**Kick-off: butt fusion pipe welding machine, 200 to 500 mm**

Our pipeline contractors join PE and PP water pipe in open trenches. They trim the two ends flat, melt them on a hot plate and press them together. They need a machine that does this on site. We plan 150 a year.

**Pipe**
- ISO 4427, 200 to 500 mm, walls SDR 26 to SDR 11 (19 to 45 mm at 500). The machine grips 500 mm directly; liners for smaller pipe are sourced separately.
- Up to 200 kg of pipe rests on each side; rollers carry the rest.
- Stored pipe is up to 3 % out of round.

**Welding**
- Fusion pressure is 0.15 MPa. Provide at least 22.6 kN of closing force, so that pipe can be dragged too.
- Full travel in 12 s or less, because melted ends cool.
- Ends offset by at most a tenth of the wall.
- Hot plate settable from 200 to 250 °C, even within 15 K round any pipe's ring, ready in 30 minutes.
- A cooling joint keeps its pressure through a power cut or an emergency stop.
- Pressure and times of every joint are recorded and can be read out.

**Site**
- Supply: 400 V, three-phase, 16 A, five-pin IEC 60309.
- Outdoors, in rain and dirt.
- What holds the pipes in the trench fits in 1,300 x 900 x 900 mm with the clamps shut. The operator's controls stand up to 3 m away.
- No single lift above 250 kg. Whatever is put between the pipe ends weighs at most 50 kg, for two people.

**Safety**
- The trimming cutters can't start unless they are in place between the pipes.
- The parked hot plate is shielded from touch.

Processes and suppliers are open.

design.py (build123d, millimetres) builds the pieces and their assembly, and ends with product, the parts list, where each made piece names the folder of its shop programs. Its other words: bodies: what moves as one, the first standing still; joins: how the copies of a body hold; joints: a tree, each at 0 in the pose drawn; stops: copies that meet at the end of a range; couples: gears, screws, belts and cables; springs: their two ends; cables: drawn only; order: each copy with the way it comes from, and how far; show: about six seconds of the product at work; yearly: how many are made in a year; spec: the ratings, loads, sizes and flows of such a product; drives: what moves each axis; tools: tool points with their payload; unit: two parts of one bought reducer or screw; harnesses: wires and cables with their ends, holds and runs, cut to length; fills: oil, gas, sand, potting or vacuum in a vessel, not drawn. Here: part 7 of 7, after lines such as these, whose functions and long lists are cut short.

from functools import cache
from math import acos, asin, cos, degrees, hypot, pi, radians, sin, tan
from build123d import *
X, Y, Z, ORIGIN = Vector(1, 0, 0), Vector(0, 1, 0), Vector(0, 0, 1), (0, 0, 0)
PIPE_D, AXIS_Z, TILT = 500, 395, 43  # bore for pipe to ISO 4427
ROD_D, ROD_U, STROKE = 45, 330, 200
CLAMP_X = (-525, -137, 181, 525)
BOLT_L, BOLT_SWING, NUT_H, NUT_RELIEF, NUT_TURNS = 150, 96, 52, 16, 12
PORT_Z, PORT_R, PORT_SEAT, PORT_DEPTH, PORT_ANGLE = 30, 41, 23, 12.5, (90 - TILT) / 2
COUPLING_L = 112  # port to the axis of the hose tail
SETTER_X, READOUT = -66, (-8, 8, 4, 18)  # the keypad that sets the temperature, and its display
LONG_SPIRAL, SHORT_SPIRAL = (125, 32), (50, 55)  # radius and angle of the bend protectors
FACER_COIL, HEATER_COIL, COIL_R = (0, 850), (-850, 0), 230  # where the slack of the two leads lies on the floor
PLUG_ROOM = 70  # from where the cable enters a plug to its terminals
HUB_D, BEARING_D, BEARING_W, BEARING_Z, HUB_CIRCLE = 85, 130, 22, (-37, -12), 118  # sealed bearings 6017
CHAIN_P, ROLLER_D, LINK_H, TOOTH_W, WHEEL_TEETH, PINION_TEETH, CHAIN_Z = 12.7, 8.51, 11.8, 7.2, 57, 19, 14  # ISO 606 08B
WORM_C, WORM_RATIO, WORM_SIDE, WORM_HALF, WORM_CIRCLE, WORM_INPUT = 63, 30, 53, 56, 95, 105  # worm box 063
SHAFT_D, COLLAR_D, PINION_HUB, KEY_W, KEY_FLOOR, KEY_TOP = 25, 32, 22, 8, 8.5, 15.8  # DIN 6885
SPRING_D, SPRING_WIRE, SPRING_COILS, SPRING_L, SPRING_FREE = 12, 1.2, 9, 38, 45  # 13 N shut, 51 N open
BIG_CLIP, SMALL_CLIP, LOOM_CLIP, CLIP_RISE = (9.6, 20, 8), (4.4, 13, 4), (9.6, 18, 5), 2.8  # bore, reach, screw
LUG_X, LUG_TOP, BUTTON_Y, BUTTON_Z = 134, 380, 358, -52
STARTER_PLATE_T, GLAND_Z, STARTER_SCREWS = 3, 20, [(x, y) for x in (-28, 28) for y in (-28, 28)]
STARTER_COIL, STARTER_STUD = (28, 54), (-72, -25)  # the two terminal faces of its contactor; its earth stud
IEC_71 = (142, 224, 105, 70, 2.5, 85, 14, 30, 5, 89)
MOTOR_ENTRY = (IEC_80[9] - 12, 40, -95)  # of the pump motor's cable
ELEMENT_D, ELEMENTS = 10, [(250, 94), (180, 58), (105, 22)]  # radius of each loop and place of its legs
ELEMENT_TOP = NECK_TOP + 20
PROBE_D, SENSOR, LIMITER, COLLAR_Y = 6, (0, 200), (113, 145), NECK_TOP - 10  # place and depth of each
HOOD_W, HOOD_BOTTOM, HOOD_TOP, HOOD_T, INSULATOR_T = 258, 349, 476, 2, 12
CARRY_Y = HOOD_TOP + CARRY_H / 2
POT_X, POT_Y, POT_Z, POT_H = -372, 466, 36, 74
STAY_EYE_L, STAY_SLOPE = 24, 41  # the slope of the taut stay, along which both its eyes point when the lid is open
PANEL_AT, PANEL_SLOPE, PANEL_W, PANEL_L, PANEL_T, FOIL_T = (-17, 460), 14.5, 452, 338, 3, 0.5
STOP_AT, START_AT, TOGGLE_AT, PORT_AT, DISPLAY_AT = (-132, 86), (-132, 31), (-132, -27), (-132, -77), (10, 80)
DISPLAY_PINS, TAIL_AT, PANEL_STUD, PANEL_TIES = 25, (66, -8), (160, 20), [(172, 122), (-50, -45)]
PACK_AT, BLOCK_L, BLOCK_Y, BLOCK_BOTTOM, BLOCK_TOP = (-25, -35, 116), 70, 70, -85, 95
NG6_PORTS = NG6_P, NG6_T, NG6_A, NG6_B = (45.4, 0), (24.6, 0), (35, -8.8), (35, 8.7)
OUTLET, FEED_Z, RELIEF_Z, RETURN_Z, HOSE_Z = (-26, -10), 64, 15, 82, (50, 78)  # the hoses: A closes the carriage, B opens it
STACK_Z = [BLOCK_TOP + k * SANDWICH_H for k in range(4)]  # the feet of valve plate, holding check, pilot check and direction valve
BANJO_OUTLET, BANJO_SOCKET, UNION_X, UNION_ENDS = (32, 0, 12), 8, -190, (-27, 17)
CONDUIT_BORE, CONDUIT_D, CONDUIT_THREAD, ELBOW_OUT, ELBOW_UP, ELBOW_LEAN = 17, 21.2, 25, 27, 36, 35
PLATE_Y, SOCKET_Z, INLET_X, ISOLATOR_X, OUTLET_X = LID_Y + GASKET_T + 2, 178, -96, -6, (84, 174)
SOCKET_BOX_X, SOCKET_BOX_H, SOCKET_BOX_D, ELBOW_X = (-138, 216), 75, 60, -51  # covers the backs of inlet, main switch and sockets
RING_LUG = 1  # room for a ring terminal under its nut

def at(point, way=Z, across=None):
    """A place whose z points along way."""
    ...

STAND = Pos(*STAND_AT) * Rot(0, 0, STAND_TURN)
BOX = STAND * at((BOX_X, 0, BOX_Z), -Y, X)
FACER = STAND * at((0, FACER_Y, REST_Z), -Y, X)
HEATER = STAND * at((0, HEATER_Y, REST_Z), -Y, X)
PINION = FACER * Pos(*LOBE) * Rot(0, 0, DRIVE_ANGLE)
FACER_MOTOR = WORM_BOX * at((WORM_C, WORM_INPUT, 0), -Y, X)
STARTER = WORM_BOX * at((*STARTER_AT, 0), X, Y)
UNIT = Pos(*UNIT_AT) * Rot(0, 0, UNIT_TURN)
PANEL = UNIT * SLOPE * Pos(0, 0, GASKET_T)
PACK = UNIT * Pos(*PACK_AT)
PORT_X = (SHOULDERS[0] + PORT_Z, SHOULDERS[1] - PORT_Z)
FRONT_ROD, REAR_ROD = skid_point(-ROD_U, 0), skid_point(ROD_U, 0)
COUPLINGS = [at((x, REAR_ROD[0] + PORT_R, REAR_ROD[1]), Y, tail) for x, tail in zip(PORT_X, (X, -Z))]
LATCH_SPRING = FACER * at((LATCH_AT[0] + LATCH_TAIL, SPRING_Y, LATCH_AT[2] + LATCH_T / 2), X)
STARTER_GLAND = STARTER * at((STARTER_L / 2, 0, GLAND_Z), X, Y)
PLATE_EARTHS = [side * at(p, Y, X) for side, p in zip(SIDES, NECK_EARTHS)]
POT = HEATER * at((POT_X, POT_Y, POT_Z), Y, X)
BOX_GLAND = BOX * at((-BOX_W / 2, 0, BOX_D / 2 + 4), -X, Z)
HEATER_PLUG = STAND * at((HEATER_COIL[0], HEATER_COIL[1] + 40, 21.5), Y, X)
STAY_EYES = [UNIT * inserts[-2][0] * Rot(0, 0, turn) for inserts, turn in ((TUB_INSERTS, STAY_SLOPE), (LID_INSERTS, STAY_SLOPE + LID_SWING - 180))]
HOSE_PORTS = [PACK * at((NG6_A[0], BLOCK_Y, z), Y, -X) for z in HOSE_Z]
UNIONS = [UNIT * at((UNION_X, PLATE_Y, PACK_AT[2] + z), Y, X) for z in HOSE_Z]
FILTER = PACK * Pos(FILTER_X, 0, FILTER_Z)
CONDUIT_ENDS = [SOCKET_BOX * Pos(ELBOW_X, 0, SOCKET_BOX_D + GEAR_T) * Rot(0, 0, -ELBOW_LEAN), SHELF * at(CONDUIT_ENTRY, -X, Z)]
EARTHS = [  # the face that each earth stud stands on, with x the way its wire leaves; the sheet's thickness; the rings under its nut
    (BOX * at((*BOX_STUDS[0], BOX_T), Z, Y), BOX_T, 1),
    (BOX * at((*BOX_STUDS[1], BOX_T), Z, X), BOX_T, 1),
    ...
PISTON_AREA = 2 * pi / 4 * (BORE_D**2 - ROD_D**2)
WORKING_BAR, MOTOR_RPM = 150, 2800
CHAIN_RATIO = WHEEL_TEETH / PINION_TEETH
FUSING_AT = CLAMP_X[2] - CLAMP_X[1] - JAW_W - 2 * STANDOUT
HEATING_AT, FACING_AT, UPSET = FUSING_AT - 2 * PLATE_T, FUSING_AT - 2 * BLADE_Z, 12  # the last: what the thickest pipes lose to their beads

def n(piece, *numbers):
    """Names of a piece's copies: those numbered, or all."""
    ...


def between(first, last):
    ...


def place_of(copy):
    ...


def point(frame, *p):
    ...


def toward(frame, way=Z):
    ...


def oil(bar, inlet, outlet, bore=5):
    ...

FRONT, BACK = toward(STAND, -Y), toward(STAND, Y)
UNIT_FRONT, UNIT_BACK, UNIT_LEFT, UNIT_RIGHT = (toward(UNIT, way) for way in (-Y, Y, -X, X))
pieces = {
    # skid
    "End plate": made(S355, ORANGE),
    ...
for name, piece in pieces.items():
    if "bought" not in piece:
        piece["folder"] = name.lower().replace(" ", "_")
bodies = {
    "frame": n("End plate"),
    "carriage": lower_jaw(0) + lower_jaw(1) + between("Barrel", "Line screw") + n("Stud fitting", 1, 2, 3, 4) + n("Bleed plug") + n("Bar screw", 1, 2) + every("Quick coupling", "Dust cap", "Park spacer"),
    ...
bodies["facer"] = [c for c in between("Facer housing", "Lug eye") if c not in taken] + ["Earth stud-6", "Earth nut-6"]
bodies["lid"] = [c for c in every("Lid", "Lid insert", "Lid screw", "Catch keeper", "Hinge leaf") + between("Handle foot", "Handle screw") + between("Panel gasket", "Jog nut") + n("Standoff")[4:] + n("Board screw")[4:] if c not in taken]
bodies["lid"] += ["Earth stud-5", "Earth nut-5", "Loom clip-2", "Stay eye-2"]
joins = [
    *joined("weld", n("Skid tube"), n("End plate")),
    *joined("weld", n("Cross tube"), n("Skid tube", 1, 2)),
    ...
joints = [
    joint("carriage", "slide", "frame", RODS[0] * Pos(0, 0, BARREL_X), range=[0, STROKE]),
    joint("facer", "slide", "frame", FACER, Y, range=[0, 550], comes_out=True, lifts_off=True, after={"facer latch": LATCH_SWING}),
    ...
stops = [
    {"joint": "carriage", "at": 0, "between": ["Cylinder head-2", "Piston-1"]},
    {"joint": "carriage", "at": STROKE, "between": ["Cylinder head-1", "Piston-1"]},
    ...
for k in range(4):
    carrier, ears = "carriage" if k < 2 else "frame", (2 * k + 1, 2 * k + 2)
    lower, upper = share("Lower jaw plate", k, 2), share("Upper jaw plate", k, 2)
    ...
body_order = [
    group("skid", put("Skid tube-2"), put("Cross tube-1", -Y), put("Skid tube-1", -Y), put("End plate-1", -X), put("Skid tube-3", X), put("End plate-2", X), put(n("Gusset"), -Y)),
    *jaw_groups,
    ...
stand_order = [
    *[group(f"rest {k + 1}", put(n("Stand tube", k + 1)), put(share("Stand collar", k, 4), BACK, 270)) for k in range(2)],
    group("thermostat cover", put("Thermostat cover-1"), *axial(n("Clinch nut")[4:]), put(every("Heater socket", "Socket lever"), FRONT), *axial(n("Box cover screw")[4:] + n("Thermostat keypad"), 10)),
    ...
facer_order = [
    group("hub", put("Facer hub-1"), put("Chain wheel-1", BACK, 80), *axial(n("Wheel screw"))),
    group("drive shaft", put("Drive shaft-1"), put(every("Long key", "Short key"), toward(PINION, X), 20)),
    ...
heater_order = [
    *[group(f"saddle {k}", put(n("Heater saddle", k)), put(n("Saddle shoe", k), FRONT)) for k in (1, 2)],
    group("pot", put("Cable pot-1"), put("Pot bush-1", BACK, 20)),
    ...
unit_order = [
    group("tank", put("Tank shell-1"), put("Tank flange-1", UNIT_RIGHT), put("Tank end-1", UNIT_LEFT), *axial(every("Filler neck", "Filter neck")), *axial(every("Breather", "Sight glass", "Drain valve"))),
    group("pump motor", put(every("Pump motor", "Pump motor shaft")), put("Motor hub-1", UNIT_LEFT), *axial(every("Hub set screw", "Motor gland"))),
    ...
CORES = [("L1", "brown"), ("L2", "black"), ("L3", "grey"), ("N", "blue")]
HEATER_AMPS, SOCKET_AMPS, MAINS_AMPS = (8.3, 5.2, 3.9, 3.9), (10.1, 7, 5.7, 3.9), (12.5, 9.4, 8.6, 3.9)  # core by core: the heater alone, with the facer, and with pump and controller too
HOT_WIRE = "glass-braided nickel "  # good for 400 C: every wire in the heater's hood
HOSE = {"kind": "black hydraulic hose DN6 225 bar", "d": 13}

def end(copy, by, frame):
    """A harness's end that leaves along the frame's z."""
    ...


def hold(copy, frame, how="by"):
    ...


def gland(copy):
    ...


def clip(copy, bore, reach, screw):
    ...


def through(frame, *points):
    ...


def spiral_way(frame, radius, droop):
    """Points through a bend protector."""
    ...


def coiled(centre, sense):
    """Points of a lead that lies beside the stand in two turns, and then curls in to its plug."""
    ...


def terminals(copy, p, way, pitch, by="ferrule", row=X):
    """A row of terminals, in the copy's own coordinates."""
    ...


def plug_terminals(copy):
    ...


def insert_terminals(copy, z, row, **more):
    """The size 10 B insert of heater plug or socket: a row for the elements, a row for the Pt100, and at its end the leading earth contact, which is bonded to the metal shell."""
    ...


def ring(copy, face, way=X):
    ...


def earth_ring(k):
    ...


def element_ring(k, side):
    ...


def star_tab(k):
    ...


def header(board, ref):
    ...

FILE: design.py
def jacket_end(copy, frame):
    return {"on": copy, "by": "strip", "at": point(frame), "along": toward(frame)}


def fork(frame, p, way):
    return {"at": point(frame, *p), "along": toward(frame, Vector(way).normalized())}


def tied(copy, d):
    """A tie round a mount and a bundle of d."""
    return hold(copy, place_of(copy) * at((0, 0, 6 + d / 2), Y), "tie")


def loaded(amps):
    """The cores with their currents; one number holds for all."""
    return [(*core, load) for core, load in zip(CORES, amps if isinstance(amps, tuple) else [amps] * len(CORES))]


def phases(net, count, first, last, size, amps):
    return [[net + core, f"{first}.{k}", f"{last}.{k}", f"{size} mm2 {colour}", load] for k, (core, colour, load) in enumerate(loaded(amps)[:count], 1)]


def earth(first, last, size=2.5, kind=""):
    return ["PE", first, last, f"{size} mm2 {kind}green-yellow"]


def cores(net, amps, *more):
    rows = [(net + core, colour, load) for core, colour, load in loaded(amps)] + [("PE", "green-yellow", 0), *more]
    return [[name, str(k), str(k), colour, load] for k, (name, colour, load) in enumerate(rows, 1)]


def coil(name, first, pin, amps):
    """Feed and switched return of a coil."""
    return [["+24V_RUN", f"{first}.{pin}", f"{name}.1", "0.5 mm2 red", amps], [name.upper(), f"{first}.{pin + 1}", f"{name}.2", "0.5 mm2 violet", amps]]


def link(name, after, first, last, wires, length, *way):
    """Wires that are bent by hand from one row of terminals to another."""
    return {"name": name, "after": after, "ends": {"a": first, "b": last}, "runs": [dressed("a", length, *way, "b")], "wires": wires}


def dressed(*via, **more):
    """A run that is bent by hand along its points; a length of 0 follows from them."""
    return {"via": list(via), "dressed": True, **more}


def hose(name, first, last, length, points, **more):
    """A ready-made hose with a swaged nut at each end."""
    return {"name": name, **more, "ends": {"a": first, "b": last}, "runs": [["a", length, *map(list, points), "b"]], "cables": [{**HOSE, "from": "a", "to": "b"}]}


def coupling_end(k):
    return end(f"Quick coupling-{k}", "fitting", COUPLINGS[k - 1] * at((35, 0, COUPLING_L), X))


def union_end(k, outer):
    return end(f"Bulkhead union-{k}", "fitting", UNIONS[k - 1] * at((0, 0, UNION_ENDS[outer]), Z if outer else -Z))


HOSE_WAY = [(-275, 435, 415), (-360, 480, 325), (-475, 540, 225), (-600, 590, 125), (-725, 580, 40), (-780, 460, 13), (-815, 270, 13), (-900, 150, 13), (-1005, 45, 13), (-1130, 0, 13), (-1245, 75, 13), (-1265, 225, 13),
            (-1265, 450, 13), (-1265, 675, 13), (-1265, 900, 13), (-1265, 1120, 13), (-1218, 1233, 13), (-1105, 1280, 13), (-992, 1233, 13), (-945, 1120, 13), (-945, 910, 13), (-945, 700, 13), (-945, 490, 13),
            (-945, 290, 22), (-910, 120, 40), (-890, -100, 13), (-740, -500, 13), (-640, -730, 24), (-618, -920, 120)]
COIL_WAY = [(-217, -40, 431), (-250, -80, 345), (-270, -180, 248), (-288, -300, 150), (-290, -400, 70), (-262, -510, 28), (-225, -620, 20), (-120, -770, 5), (20, -700, 5), (30, -530, 5), (-69, -411, 5), (-189, -374, 5), (-300, -421, 5),
            (-329, -541, 5), (-275, -655, 5), (-150, -640, 5), (-40, -580, 5), (-60, -460, 5), (-166, -420, 5), (-253, -442, 5), (-294, -533, 16), (-265, -630, 32)]
hoses = [
    # Opening and closing line are one twin hose, parted at its ends; its loop on the floor gives the carriage its stroke
    {"name": "Twin hose",
     "ends": {"opening": coupling_end(1), "closing": coupling_end(2), "A": union_end(1, True), "B": union_end(2, True)},
     "holds": {"body fork": fork(COUPLINGS[1], (125, 18, COUPLING_L + 6), (0.9, 0.4, 0.15)), "unit fork": fork(UNIT, (UNION_X, PLATE_Y + UNION_ENDS[1] + 95, PACK_AT[2] + sum(HOSE_Z) / 2), -Y)},
     "runs": [["opening", 340, [-310, 396, 620], [-235, 402, 605], [-200, 406, 552], "body fork"], ["closing", 93, "body fork"],
              {"via": ["body fork", 5500, *map(list, HOSE_WAY), "unit fork"], "cover": "bonded"}, *[["unit fork", 97, line] for line in "AB"]],
     "cables": [{**HOSE, "from": "closing", "to": "A"}, {**HOSE, "from": "opening", "to": "B"}]},
    # inside the case; their bends take up the movement of the power pack on its mounts
    *[hose(f"Inner hose {k}", end(f"Banjo fitting-{k}", "fitting", HOSE_PORTS[k - 1] * at(BANJO_OUTLET, X)), union_end(k, False), 245, through(UNIT, (-156, 80, PACK_AT[2] + z)), after="@sockets") for k, z in enumerate(HOSE_Z, 1)],
]

facer_wiring = [
    {"name": "Facer lead", "after": "Earth nut-6",
     "ends": {"starter": terminals("Starter base-1", (STARTER_COIL[1], 0, GLAND_Z), X, 5, row=Y), "plug": plug_terminals("Power plug-2"),
              "jacket": jacket_end("Short spiral gland-1", STARTER_GLAND * at((0, 0, -10), -Z)), "stud": earth_ring(6), "motor": terminals("Facer motor-1", (IEC_71[9] - 22, -9, MOTOR_ENTRY[2]), X, 4, "lead", Z)},
     "holds": {"gland": gland("Short spiral gland-1"), "motor clip": clip("Motor clip-1", *LOOM_CLIP), "clip": clip("Lead clip-1", *BIG_CLIP), "grip": gland("Plug gland-2"),
               "fork": fork(STARTER, (-28, -25, 20), X)},
     "runs": [["jacket", 22, "gland", 390, *spiral_way(STARTER_GLAND, *SHORT_SPIRAL), *through(STAND, (142, 180, 1018), (108, 196, 976), (93, 232, 910), (123, 240, 856)),
               "motor clip", 290, *through(STAND, (250, 240, 758), (340, 238, 745)),
               "clip", 4240, *through(STAND, (398, 256, 580), (408, 325, 490), (392, 382, 400), (362, 395, 260), (352, 408, 100), (335, 470, 12), (262, 640, 6)), *coiled(FACER_COIL, 1), "grip", 56, "plug"],
              dressed("jacket", 0, "starter"), dressed("stud", 0, "fork"), dressed("fork", 0, *through(STARTER, (10, -32, 20), (62, -32, 20), (70, -6, 20)), "jacket"), dressed("fork", 0, *through(STARTER, (0, -9, 18)), "motor")],
     "cables": [{"kind": "5x1.5 orange cable", "d": 8.8, "from": "plug", "to": "jacket", "cores": cores("5", 1.8)}],
     "wires": [*phases("5", 4, "jacket", "starter", 1.5, 1.8), earth("jacket.5", "stud.1", 1.5), earth("stud.1", "motor.1", 1.5)]},
    {"name": "Facer switch loom", "after": "Switch screw-1",
     "ends": {"starter": terminals("Starter base-1", (STARTER_COIL[0], 0, 58), -X, 6, row=Y), "seat": terminals("Seat switch-1", (15, 44, 8), X, 2, "screw", Z), "run": terminals("Run button-1", (0, 0, -10), -Z, 2, "lead")},
     "holds": {"gland": gland("Switch gland-1"), **{f"clip {k}": clip(f"Switch clip-{k}", *SMALL_CLIP) for k in (1, 2, 3)}},
     "runs": [["starter", 140, "gland"],
              {"via": ["gland", 335, *through(FACER, (418, 450, -72), (412, 385, -50), (398, 308, -43)), "clip 1"], "cover": "sleeve"},
              dressed("clip 1", 0, *through(FACER, (366, 145, -38), (369, 110, 10)), "clip 3", 0, "seat", cover="sleeve"),
              dressed("clip 1", 0, *through(FACER, (340, 172, -43), (290, 195, -43), (245, 245, -43)), "clip 2", 0, *through(FACER, (230, 320, -43), (224, 352, -49), (200, BUTTON_Y, BUTTON_Z)), "run", cover="sleeve")],
     "wires": [["HOLD", "starter.1", "seat.1", "0.5 mm2 red", 0.2], ["SEATED", "seat.2", "run.1", "0.5 mm2 white", 0.2], ["RUN", "run.2", "starter.2", "0.5 mm2 violet", 0.2]]},
    link("Facer motor wires", "Starter screw-1", terminals("Starter base-1", (STARTER_COIL[0], 0, 40), -X, 8, row=Y), terminals("Facer motor-1", (IEC_71[9] - 22, 4, MOTOR_ENTRY[2]), X, 4, "lead", Z),
         phases("7", 3, "a", "b", 1.5, 1.8), 0),
]

socket_insert = insert_terminals("Heater socket-1", -12, Y)
plug_insert = insert_terminals("Heater plug-1", PLUG_ROOM, -Y, by="screw", after="Heater plug-1")  # the socket's mirror image
heater_wiring = [
    {"name": "Box lead", "after": "Box screw-1",
     "ends": {"plug": plug_terminals("Power plug-1"), "jacket": jacket_end("Long spiral gland-1", BOX_GLAND * at((0, 0, -10), -Z)), "mains": header("Regulator", "J1"), "stud": earth_ring(1)},
     "holds": {"gland": gland("Long spiral gland-1"), "grip": gland("Plug gland-1")},
     "runs": [["jacket", 22, "gland", 3127, *spiral_way(BOX_GLAND, *LONG_SPIRAL), *through(STAND, *COIL_WAY), "grip", 56, "plug"], dressed("jacket", 0, "mains"), dressed("jacket", 0, *through(BOX, (-68, -2, 26), (-66, -8, 10)), "stud")],
     "cables": [{"kind": "5x1.5 yellow cable", "d": 8.8, "from": "plug", "to": "jacket", "cores": cores("5", HEATER_AMPS)}],
     "wires": [*phases("5", 4, "jacket", "mains", 1.5, HEATER_AMPS), earth("jacket.5", "stud.1", 1.5)]},
    link("Heater socket wires", "Box screw-1", header("Regulator", "J2"), socket_insert["power"], phases("6", 3, "a", "b", 1.5, HEATER_AMPS) + [["5N>6N", "a.4", "b.4", "1.5 mm2 blue", HEATER_AMPS[3]]],
         0, *through(BOX, (-12, 38, 25), (-34, 34, 31), (-42, 14, 33), (-28, 1, 28))),
    link("Sensor wires", "Box screw-1", header("Regulator", "J3"), socket_insert["probe"], [["PT100", "a.1", "b.1", "AWG22 red", 0.002], ["GND", "a.2", "b.2", "AWG22 white", 0.002]],
         0, *through(BOX, (48, -36, 42), (15, -34, 38), (2, -22, 32), (10, -8, 31))),
    link("Thermostat keypad wires", "Box screw-1", header("Regulator", "J4"), terminals("Thermostat keypad-1", (0, READOUT[2], -5), -Y, 2, "lead"),
         [[net, f"a.{k}", f"b.{k}", f"AWG26 PTFE {colour}", 0.05] for k, (net, colour) in enumerate((("+5V", "red"), ("CLOCK", "yellow"), ("DATA", "white"), ("GND", "black")), 1)],
         0, *through(BOX, (28, -43, 49), (-45, -42, 51), (SETTER_X, -22, 53))),
    link("Socket earth wire", "Box screw-1", earth_ring(2), socket_insert["earth"], [earth("a.1", "b.1", 1.5)], 0, *through(BOX, (56, 38, 16), (62, 30, 38), (48, 6, 38), (36, 0, 35))),

    {"name": "Heater lead", "after": "Earth nut-3",
     "ends": {**plug_insert, "stripped": {**jacket_end("Heater plug-1", HEATER_PLUG * Pos(0, 0, 35)), "after": "Heater plug-1"},
              "jacket": {**jacket_end("Pot gland-1", POT * Pos(0, 0, 9)), "by": "splice"},  # the cable's cores end in the cool pot, in crimped splices
              **{f"feed{k}": element_ring(k, -1) for k in (1, 2, 3)},
              "star": star_tab(4), "sensor": terminals("Plate sensor-1", (0, 0, 18), Z, 3.2, "splice"), "hood": earth_ring(3)},
     "holds": {"gland": {**gland("Pot gland-1"), "after": "Pot cap-1"}, "grip": gland("Heater plug gland-1"),
               "hook": hold("Cable hook-1", place_of("Cable hook-1") * at((20, -67.5, POT_Z), (-0.8, -0.6, 0)), "tie"), "fork": fork(HEATER, (0, HOOD_TOP - 10, 0), -Y)},
     "runs": [["jacket", 21, "gland", 101, "hook", 4050, *through(STAND, (-455, 263, 670), (-460, 261, 510), (-472, 255, 292), (-492, 240, 160), (-535, 195, 70), (-600, 110, 10)), *coiled(HEATER_COIL, -1), "grip", 22, "stripped"],
              *[dressed("stripped", 0, name) for name in plug_insert],
              dressed("jacket", 0, *through(HEATER, (POT_X, CARRY_Y, 26), (POT_X, CARRY_Y, 2), (POT_X + 25, CARRY_Y - 2, -2), (-200, CARRY_Y - 8, 0), (-22, CARRY_Y + 2, 0), (0, HOOD_TOP + 4, 0)), "fork"),
              *[dressed("fork", 0, name) for name in ("feed1", "feed2", "feed3", "star", "sensor", "hood")]],
     "cables": [{"kind": "7x1.5 yellow silicone cable", "d": 10, "from": "stripped", "to": "jacket", "cores": cores("6", HEATER_AMPS, ("PT100", "red", 0.002), ("GND", "white", 0.002))}],
     "wires": [*phases("6", 4, "power", "stripped", 1.5, HEATER_AMPS), earth("earth.1", "stripped.5", 1.5),
               ["PT100", "probe.1", "stripped.6", "1.5 mm2 red", 0.002], ["GND", "probe.2", "stripped.7", "1.5 mm2 white", 0.002],
               *[["6" + core, f"jacket.{k}", f"feed{k}.1", f"1.5 mm2 {HOT_WIRE}{colour}", load] for k, (core, colour, load) in enumerate(loaded(HEATER_AMPS)[:3], 1)],
               ["6N", "jacket.4", "star.4", f"1.5 mm2 {HOT_WIRE}blue", HEATER_AMPS[3]], earth("jacket.5", "hood.1", 1.5, HOT_WIRE),
               ["PT100", "jacket.6", "sensor.1", f"1.5 mm2 {HOT_WIRE}red", 0.002], ["GND", "jacket.7", "sensor.2", f"1.5 mm2 {HOT_WIRE}white", 0.002]]},
    {"name": "Plate earth wires", "after": "Earth screw-1",
     "ends": {"hood": {**ring("Earth stud-3", EARTHS[2][0] * Pos(0, 0, RING_LUG), -Y), "after": "Earth nut-3"},
              "front": ring("Earth screw-1", PLATE_EARTHS[0], Y), "back": ring("Earth screw-2", PLATE_EARTHS[1], (-0.8, -0.6, 0))},
     "holds": {"fork": fork(HEATER, (-41, 410, -19), Y)},
     "runs": [dressed(name, 0, "fork") for name in ("hood", "front", "back")],
     "wires": [earth("hood.1", f"{half}.1", 1.5, HOT_WIRE) for half in ("front", "back")]},
    *[link(f"Star link {k}", "Terminal nut-1", element_ring(k, 1), star_tab(k), [[f"STAR{k}", "a.1", "b.1", f"1.5 mm2 {HOT_WIRE}{colour}", HEATER_AMPS[k - 1]]],
           0, *through(HEATER, (leg - 24, ELEMENT_TOP + 14, 18), (leg - 14, ELEMENT_TOP + 30 + 4 * k, 25 - 10 * k), (LIMITER[0] - 8, ELEMENT_TOP + 42, 25 - 10 * k)))
      for k, ((radius, leg), (core, colour)) in enumerate(zip(ELEMENTS, CORES), 1)],
]

unit_wiring = [
    link("Breaker wires", "Terminal block-1", terminals("Residual breaker-1", (0, -42.5, 24), -Y, 18), terminals("Terminal block-1", (0, -29, 20), -Y, 6), phases("2", 4, "a", "b", 2.5, MAINS_AMPS),
         0, *through(UNIT, (224, -25, 258), (185, -22, 231))),
    {"name": "Branch wires", "after": "Terminal block-1",
     "ends": {**{f"row{k}": terminals("Terminal block-1", (0, y, 48), Z, 6) for k, y in ((1, 15), (2, 0), (3, -15))}, "sockets": terminals("Contactor-2", (0, -35, 40), -Y, 10),
              "breaker": terminals("Motor breaker-1", (0, -44, 36), -Y, 14), "supply": terminals("Power supply-1", (0, 34, 43.4), Z, 7.5)},
     "holds": {"fork": fork(UNIT, (172, 5, 295), -Y)},
     "runs": [*[dressed(f"row{k}", 0, "fork") for k in (1, 2, 3)], dressed("fork", 0, *through(UNIT, (155, -23, 290), (130, -23, 268)), "sockets"),
              dressed("fork", 0, *through(UNIT, (190, -32, 290), (191, -125, 282), (178, -152, 277)), "breaker"), dressed("fork", 0, *through(UNIT, (200, -22, 299), (230, -44, 282)), "supply")],
     "wires": [*phases("2", 4, "row1", "sockets", 2.5, SOCKET_AMPS), *phases("2", 3, "row2", "breaker", 2.5, 2.4), ["2L3", "row3.3", "supply.1", "1.5 mm2 grey", 0.5], ["2N", "row3.4", "supply.2", "1.5 mm2 blue", 0.5]]},
    link("Starter wires", "Terminal block-1", terminals("Motor breaker-1", (0, 44, 20), Y, 14), terminals("Contactor-1", (0, 35, 20), Y, 10), phases("3", 3, "a", "b", 1.5, 2.4), 0, *through(UNIT, (156, -13, 250), (146, -13, 230), (120, -18, 227))),
    {"name": "Pump motor lead", "after": "Shelf screw-1",
     "ends": {"contactor": terminals("Contactor-1", (0, -35, 40), -Y, 10), "earth": terminals("Earth terminal-1", (0, -29, 20), -Y, 6), "jacket": jacket_end("Motor grommet-1", place_of("Motor grommet-1") * Pos(0, 0, 5)),
              "motor": terminals("Pump motor-1", (MOTOR_ENTRY[0], -14, MOTOR_ENTRY[2]), Y, 10, row=Z)},
     "holds": {"gland": gland("Motor gland-1")},
     "runs": [dressed("jacket", 0, "contactor"), dressed("jacket", 0, *through(UNIT, (120, -146, 228), (90, -136, 224), (82, -110, 224), (82, -25, 224)), "earth"), ["jacket", 44, "gland", 61, "motor"]],
     "cables": [{"kind": "4x1.5 grey cable", "d": 8, "from": "motor", "to": "jacket", "cores": [*cores("4", 2.4)[:3], ["PE", "4", "4", "green-yellow", 0]]}],
     "wires": [*phases("4", 3, "contactor", "jacket", 1.5, 2.4), earth("earth.1", "jacket.4", 1.5)]},
    link("Inlet wires", "Socket screw-1", terminals("Mains inlet-1", (0, 12, -28), -Z, 9), terminals("Main switch-1", (0, 14, -28), -Z, 10), phases("", 4, "a", "b", 2.5, MAINS_AMPS),
         0, *through(UNIT, (-78, 147, 163), (-24, 147, 162))),
    {"name": "Mains loom", "after": "@sockets",
     "ends": {**{name: {**place, "after": "Socket screw-1"} for name, place in (
                  ("inlet", terminals("Mains inlet-1", (0, -8, -28), -Z, 9)), ("switch", terminals("Main switch-1", (0, -6, -28), -Z, 10)), ("plate", earth_ring(4)),
                  *[(f"socket{k}", terminals(f"Power socket-{k}", (0, 0, -28), -Z, 9)) for k in (1, 2)])},
              "breaker": terminals("Residual breaker-1", (0, 42.5, 24), Y, 18), "contactor": terminals("Contactor-2", (0, 35, 40), Y, 10), "earth": terminals("Earth terminal-1", (0, 29, 26), Y, 6)},
     "holds": {"elbow": hold("Conduit elbow-1", CONDUIT_ENDS[0] * at((0, ELBOW_UP - 7, ELBOW_OUT), Y)), "fitting": hold("Conduit fitting-1", CONDUIT_ENDS[1] * at((0, 0, 12), -Z)),
               "mouth": fork(UNIT, (ELBOW_X, 142, SOCKET_Z), -Y), "top": fork(UNIT, (20, 146, 203), X), "fork": fork(UNIT, (88, 104, 262), X)},
     "runs": [dressed("inlet", 0, "mouth"), dressed("switch", 0, "mouth"), dressed("mouth", 0, *through(UNIT, (-44, 156, 196), (-15, 148, 203)), "top"), dressed("top", 0, *through(UNIT, (39, 175, 196)), "plate"),
              dressed("top", 0, *through(UNIT, (66, 143, 190)), "socket1"), dressed("socket1", 0, *through(UNIT, (104, 145, 174), (154, 145, 174)), "socket2"),
              dressed("mouth", 0, *through(CONDUIT_ENDS[0], (0, 0, 5), (0, 6, 21)), "elbow"), {"via": ["elbow", 119, "fitting"], "cover": f"conduit {CONDUIT_BORE}"}, dressed("fitting", 0, "fork"),
              dressed("fork", 0, *through(UNIT, (99, 104, 246)), "earth"), dressed("fork", 0, "contactor"), dressed("fork", 0, *through(UNIT, (140, 110, 262), (205, 112, 264)), "breaker")],
     "wires": [*phases("1", 4, "switch", "breaker", 2.5, MAINS_AMPS), *phases("5", 4, "contactor", "socket1", 2.5, SOCKET_AMPS), *phases("5", 4, "socket1", "socket2", 2.5, HEATER_AMPS),
               earth("inlet.1", "earth.1"), earth("earth.2", "plate.1"), earth("plate.1", "socket1.5"), earth("socket1.5", "socket2.5")]},
    {"name": "Control loom", "after": "@sockets",
     "ends": {**{name: header("Control", ref) for name, ref in (("power", "J1"), ("valves", "J2"), ("coils", "J3"), ("gauge", "J4"))}, "panel": earth_ring(5),
              "supply": terminals("Power supply-1", (0, -34, 43.4), Z, 7.5), "earth": terminals("Earth terminal-1", (0, 0, 48), Z, 6),
              "pump": terminals("Contactor-1", (0, 0, 78), Z, 20), "tools": terminals("Contactor-2", (0, 0, 78), Z, 20),
              **{name: terminals("Direction valve-1", (NG6_A[0] + 14, y, 60), X, 3, "screw", Y) for name, y in (("open", -70), ("close", 70))},
              "press": terminals("Proportional valve-1", (0, 18, 31), Y, 3, "lead"), "sensor": terminals("Transducer-1", (0, 0, 44), Z, 2, "lead")},
     "holds": {"tie 1": tied("Loom mount-1", 6), "tie 2": tied("Loom mount-2", 6), "gear": fork(UNIT, (90, 75, 292), -X), "gland": gland("Loom gland-1"), "fork": fork(UNIT, (18, 92, 292), (-0.7, 0.7, 0)),
               "tub": clip("Loom clip-1", *LOOM_CLIP), "lid": clip("Loom clip-2", *LOOM_CLIP), "mount": tied("Tie mount-1", 9)},
     "runs": [dressed("sensor", 0, *through(UNIT, (22, -162, 100), (44, -152, 150), (56, -128, 225), (61, -95, 266)), "tie 1"), dressed("press", 0, *through(UNIT, (22, -108, 276), (50, -94, 272)), "tie 1"),
              dressed("open", 0, *through(UNIT, (42, -104, 378), (48, -100, 310), (57, -85, 276)), "tie 1"), dressed("tie 1", 0, "tie 2", 0, *through(UNIT, (45, 35, 274), (36, 70, 276)), "fork"), dressed("close", 0, *through(UNIT, (42, 37, 378), (40, 52, 322), (32, 74, 302)), "fork"),
              dressed("pump", 0, *through(UNIT, (98, -74, 302), (84, -40, 296), (86, 35, 294), (104, 62, 293)), "gear"),
              dressed("supply", 0, *through(UNIT, (228, -114, 292), (195, -112, 302), (130, -112, 302), (95, -114, 297), (81, -100, 292), (81, -40, 292), (86, 35, 294), (104, 62, 293)), "gear"),
              dressed("tools", 0, *through(UNIT, (118, 64, 302)), "gear"), dressed("earth", 0, *through(UNIT, (93, 50, 284), (104, 64, 293)), "gear"), dressed("gear", 0, "gland", 0, "fork", cover="shrink"),
              dressed("fork", 0, *through(UNIT, (-25, 125, 284), (-60, 152, 250)), "tub", cover="braid"),
              {"via": ["tub", 225, *through(UNIT, (70, 146, 275)), "lid"], "cover": "braid"},
              dressed("lid", 0, *through(UNIT, (204, 158, 325), (200, 135, 400), (182, 138, 465)), "mount", cover="braid"),
              *[["mount", length, name] for name, length in (("power", 80), ("valves", 85), ("coils", 100), ("gauge", 115))], dressed("mount", 0, *through(PANEL, (188, 70, -22), (192, 32, -8)), "panel")],
     "wires": [["+24V", "supply.1", "power.1", "0.75 mm2 red", 2.6], ["GND", "supply.2", "power.2", "0.75 mm2 black", 2.6], earth("earth.1", "panel.1", 1.5, "flex "),
               *coil("open", "valves", 1, 1.25), *coil("close", "valves", 3, 1.25), *coil("press", "valves", 5, 0.8), *coil("pump", "coils", 1, 0.2), *coil("tools", "coils", 3, 0.2),
               ["LOOP_FEED", "gauge.1", "sensor.1", "0.25 mm2 brown", 0.02], ["LOOP", "gauge.2", "sensor.2", "0.25 mm2 white", 0.02]]},
    {"name": "Button wires", "after": "Board screw-5",
     "ends": {"safety": header("Control", "J5"), "inputs": header("Control", "J6"), "stop": terminals("Stop body-1", (0, 0, -42), -Z, 4.5), "start": terminals("Start body-1", (0, 0, -42), -Z, 9),
              "jog": terminals("Jog switch-1", (0, 0, -28), -Z, 4, "solder")},
     "holds": {"fork": fork(PANEL, (-85, 55, -60), -X)},
     "runs": [dressed(name, 0, "fork") for name in ("safety", "inputs", "stop", "start", "jog")],
     "wires": [*[[net, f"safety.{k}", f"stop.{k}", f"0.5 mm2 {colour}", amps] for k, (net, colour, amps) in enumerate((("+24V_FUSED", "red", 2.5), ("+24V_STOP", "orange", 2.5), ("STOP", "white", 0.02), ("GND", "black", 0.02)), 1)],
               *[[net, f"inputs.{k}", pin, f"AWG24 {colour}", 0.02] for k, (net, pin, colour) in enumerate((("START", "start.1", "green"), ("STOP", "start.2", "white"), ("JOG_OPEN", "jog.1", "yellow"), ("GND", "jog.2", "black"), ("JOG_CLOSE", "jog.3", "orange")), 1)]]},
    {"name": "Log port lead", "after": "Board screw-5",
     "ends": {"a": header("Control", "J8"), "b": terminals("Log port-1", (0, 0, -26), -Z, 2, "lead")},
     "holds": {"mount": tied("Tie mount-2", 4)},
     "runs": [["a", 130, *through(PANEL, (-36, 16, -50)), "mount", 150, *through(PANEL, (-70, -88, -28), (-110, -84, -56)), "b"]],
     "cables": [{"kind": "4x0.14 screened cable", "d": 3.8, "from": "a", "to": "b",
                 "cores": [[net, str(k), str(k), colour, 0.01] for k, (net, colour) in enumerate((("VBUS", "red"), ("USB_DM", "white"), ("USB_DP", "green"), ("GND", "black")), 1)]}]},
    {"name": "Keypad tail", "after": "Board screw-5",
     "ends": {"a": header("Control", "J7"), "b": terminals("Keypad-1", (*TAIL_AT, 0), -Z, 1, "lead")},
     "runs": [["a", 45, "b"]],
     "cables": [{"kind": "FFC 8-way 1.0 pitch", "from": "a", "to": "b", "amps": 0.002}]},
]

product = {
    "name": "Hydraulic butt fusion machine, 200 to 500 mm",  # pipe under 500 needs liners, which are accessories and aren't drawn
    "yearly": 150,
    "pieces": pieces,
    "bodies": bodies,
    "joins": joins,
    "joints": joints,
    "stops": stops,
    "couples": [  # counted back from the discs; the power runs from the rotor through worm and chain to them
        {"follows": "pinion", "drive": "discs", "ratio": CHAIN_RATIO, "between": ["Chain pinion-1", "Chain wheel-1"], "belt": "Chain-1"},
        {"follows": "facer rotor", "drive": "pinion", "ratio": WORM_RATIO, "between": ["Worm-1", "Worm wheel-1"], "unit": True},
    ],
    "springs": [{"copy": "Latch spring-1", "from": ["facer latch", point(LATCH_SPRING)], "to": ["facer", point(LATCH_SPRING, 0, 0, SPRING_L)]}],
    "drives": [
        # The two checks lock it without power. Both cylinders push, and the ratings are their sum; one is named
        {"joint": "carriage", "by": ["Piston-2", "Barrel-2"], "rated": round(PISTON_AREA * WORKING_BAR / 10), "peak": round(PISTON_AREA * 16), "speed": 20, "brake": True},
        # 2.56 N m at the motor; the worm box passes 0.72 of it, the chain 0.96
        {"joint": "discs", "by": ["Facer motor-1", "Facer motor shaft-1"], "rated": 160, "peak": 350, "speed": round(6 * MOTOR_RPM / WORM_RATIO / CHAIN_RATIO), "brake": False},
        {"joint": "pump rotor", "by": ["Pump motor-1", "Pump motor shaft-1"], "rated": 3.7, "peak": 8.5, "speed": 6 * MOTOR_RPM, "brake": False},
    ],
    "tools": [{"on": "Lower jaw plate-4", "at": [CLAMP_X[1], 0, AXIS_Z], "payload_kg": 200}],  # 3 m of 500 SDR 11 pipe; rollers carry the rest
    "fills": [{"in": "Tank shell-1", "of": "mineral oil", "litres": 2.2}],
    # The lid's stay is taut as the hinges reach their stop, and lies in one wide bight under the shut lid
    "cables": [{"d": 3, "finish": "black plastic", "through": [
        ["frame", point(STAY_EYES[0], STAY_EYE_L, 0, 3.5), toward(STAY_EYES[0], X)], ["frame", point(UNIT, -294, -24, 265), toward(UNIT, Vector(2, 8, 6).normalized())],
        ["frame", point(UNIT, -280, 96, 308), UNIT_BACK], ["lid", point(UNIT, -242, 134, 314), UNIT_RIGHT], ["lid", point(UNIT, -204, 96, 320), UNIT_FRONT],
        ["lid", point(STAY_EYES[1], STAY_EYE_L, 0, 3.5), toward(STAY_EYES[1], -X)]]}],
    "harnesses": hoses + facer_wiring + heater_wiring + unit_wiring,
    "order": body_order + stand_order + facer_order + heater_order + unit_order,
    "show": [
        {"move": {"start button": 4}, "seconds": 0.2},
        {"move": {"start button": 0, "carriage": FACING_AT, "pump rotor": 1080, "discs": 270}, "seconds": 1.5, "steady": True},  # facing
        {"move": {"carriage": 0, "pump rotor": 1440, "heater": 300}, "seconds": 0.7},
        {"move": {"carriage": HEATING_AT, "pump rotor": 2160}, "seconds": 0.8},  # heating
        {"move": {"carriage": 100, "pump rotor": 2520, "heater": 0}, "seconds": 0.7},
        {"move": {"carriage": FUSING_AT + UPSET, "pump rotor": 3240}, "seconds": 0.8},  # fusing
        {"move": {f"nut {k}": 360 * NUT_TURNS for k in range(1, 9)}, "seconds": 0.6},  # unclamping
        {"move": {f"bolt {k}": BOLT_SWING for k in range(1, 9)}, "seconds": 0.5},
        {"move": {f"upper jaw {k}": 200 for k in range(1, 5)}, "seconds": 0.6},
    ],
    "spec": {
        "grams": 325000,
        "size": [None, None, 1060],  # length and width depend on where the three units are set down
        "volts": 400,
        "watts": 5900,
        "work": [{"drive": "carriage", "by": "fluid", "out": "carriage", "travel": STROKE, "newtons": 22600, "rated": round(PISTON_AREA * WORKING_BAR / 10)}],
        "loads": [*[{"in": barrel, "bar": 160} for barrel in n("Barrel")], {"joint": "discs", "newton_metres": 160}],
        "hot": {copy: 280 for copy in between("Heater front", "Inner element")},  # the highest setting
        "flows": [
            oil(160, point(PACK, -4, *OUTLET), point(PACK, *NG6_P, STACK_Z[-1] + 6), 4),
            *[oil(160, point(PACK, *p, STACK_Z[-1] + 6), point(mouth * Pos(BANJO_OUTLET), -8, 0, 0), 4) for p, mouth in zip((NG6_A, NG6_B), HOSE_PORTS)],
            *[oil(160, point(mouth, 30, 0, COUPLING_L), [x, FRONT_ROD[0] + PORT_R - PORT_DEPTH, FRONT_ROD[1]], 4) for x, mouth in zip(PORT_X, COUPLINGS)],
            oil(2, point(PACK, *NG6_T, STACK_Z[-1] + 6), point(FILTER, 0, 0, -110), 4),
        ],
        "mates": [
            ["Worm box-1", "IEC 71 B14 input", point(FACER_MOTOR), toward(FACER_MOTOR, -Z)],
            ["Manifold-1", "NG6 subplate", point(PACK, NG6_A[0], 0, BLOCK_TOP), [0, 0, 1]],
            ["Manifold-1", "group 1 mount", point(PACK), UNIT_LEFT],
            ["Manifold-1", "G1/4 port", point(HOSE_PORTS[0]), UNIT_BACK],
            ["Cylinder head-4", "G1/4 port", point(COUPLINGS[1]), [0, 1, 0]],
            ["Facer housing-1", "housing seat 6017", point(FACER, 0, 0, BEARING_Z[1]), FRONT],
            ["Chain pinion-1", "keyed hub 25", point(PINION, 0, 0, CHAIN_Z - PINION_HUB), BACK],
            ["Panel-1", "22 hole", point(PANEL, *PORT_AT, PANEL_T), toward(PANEL)],
        ],
    },
}
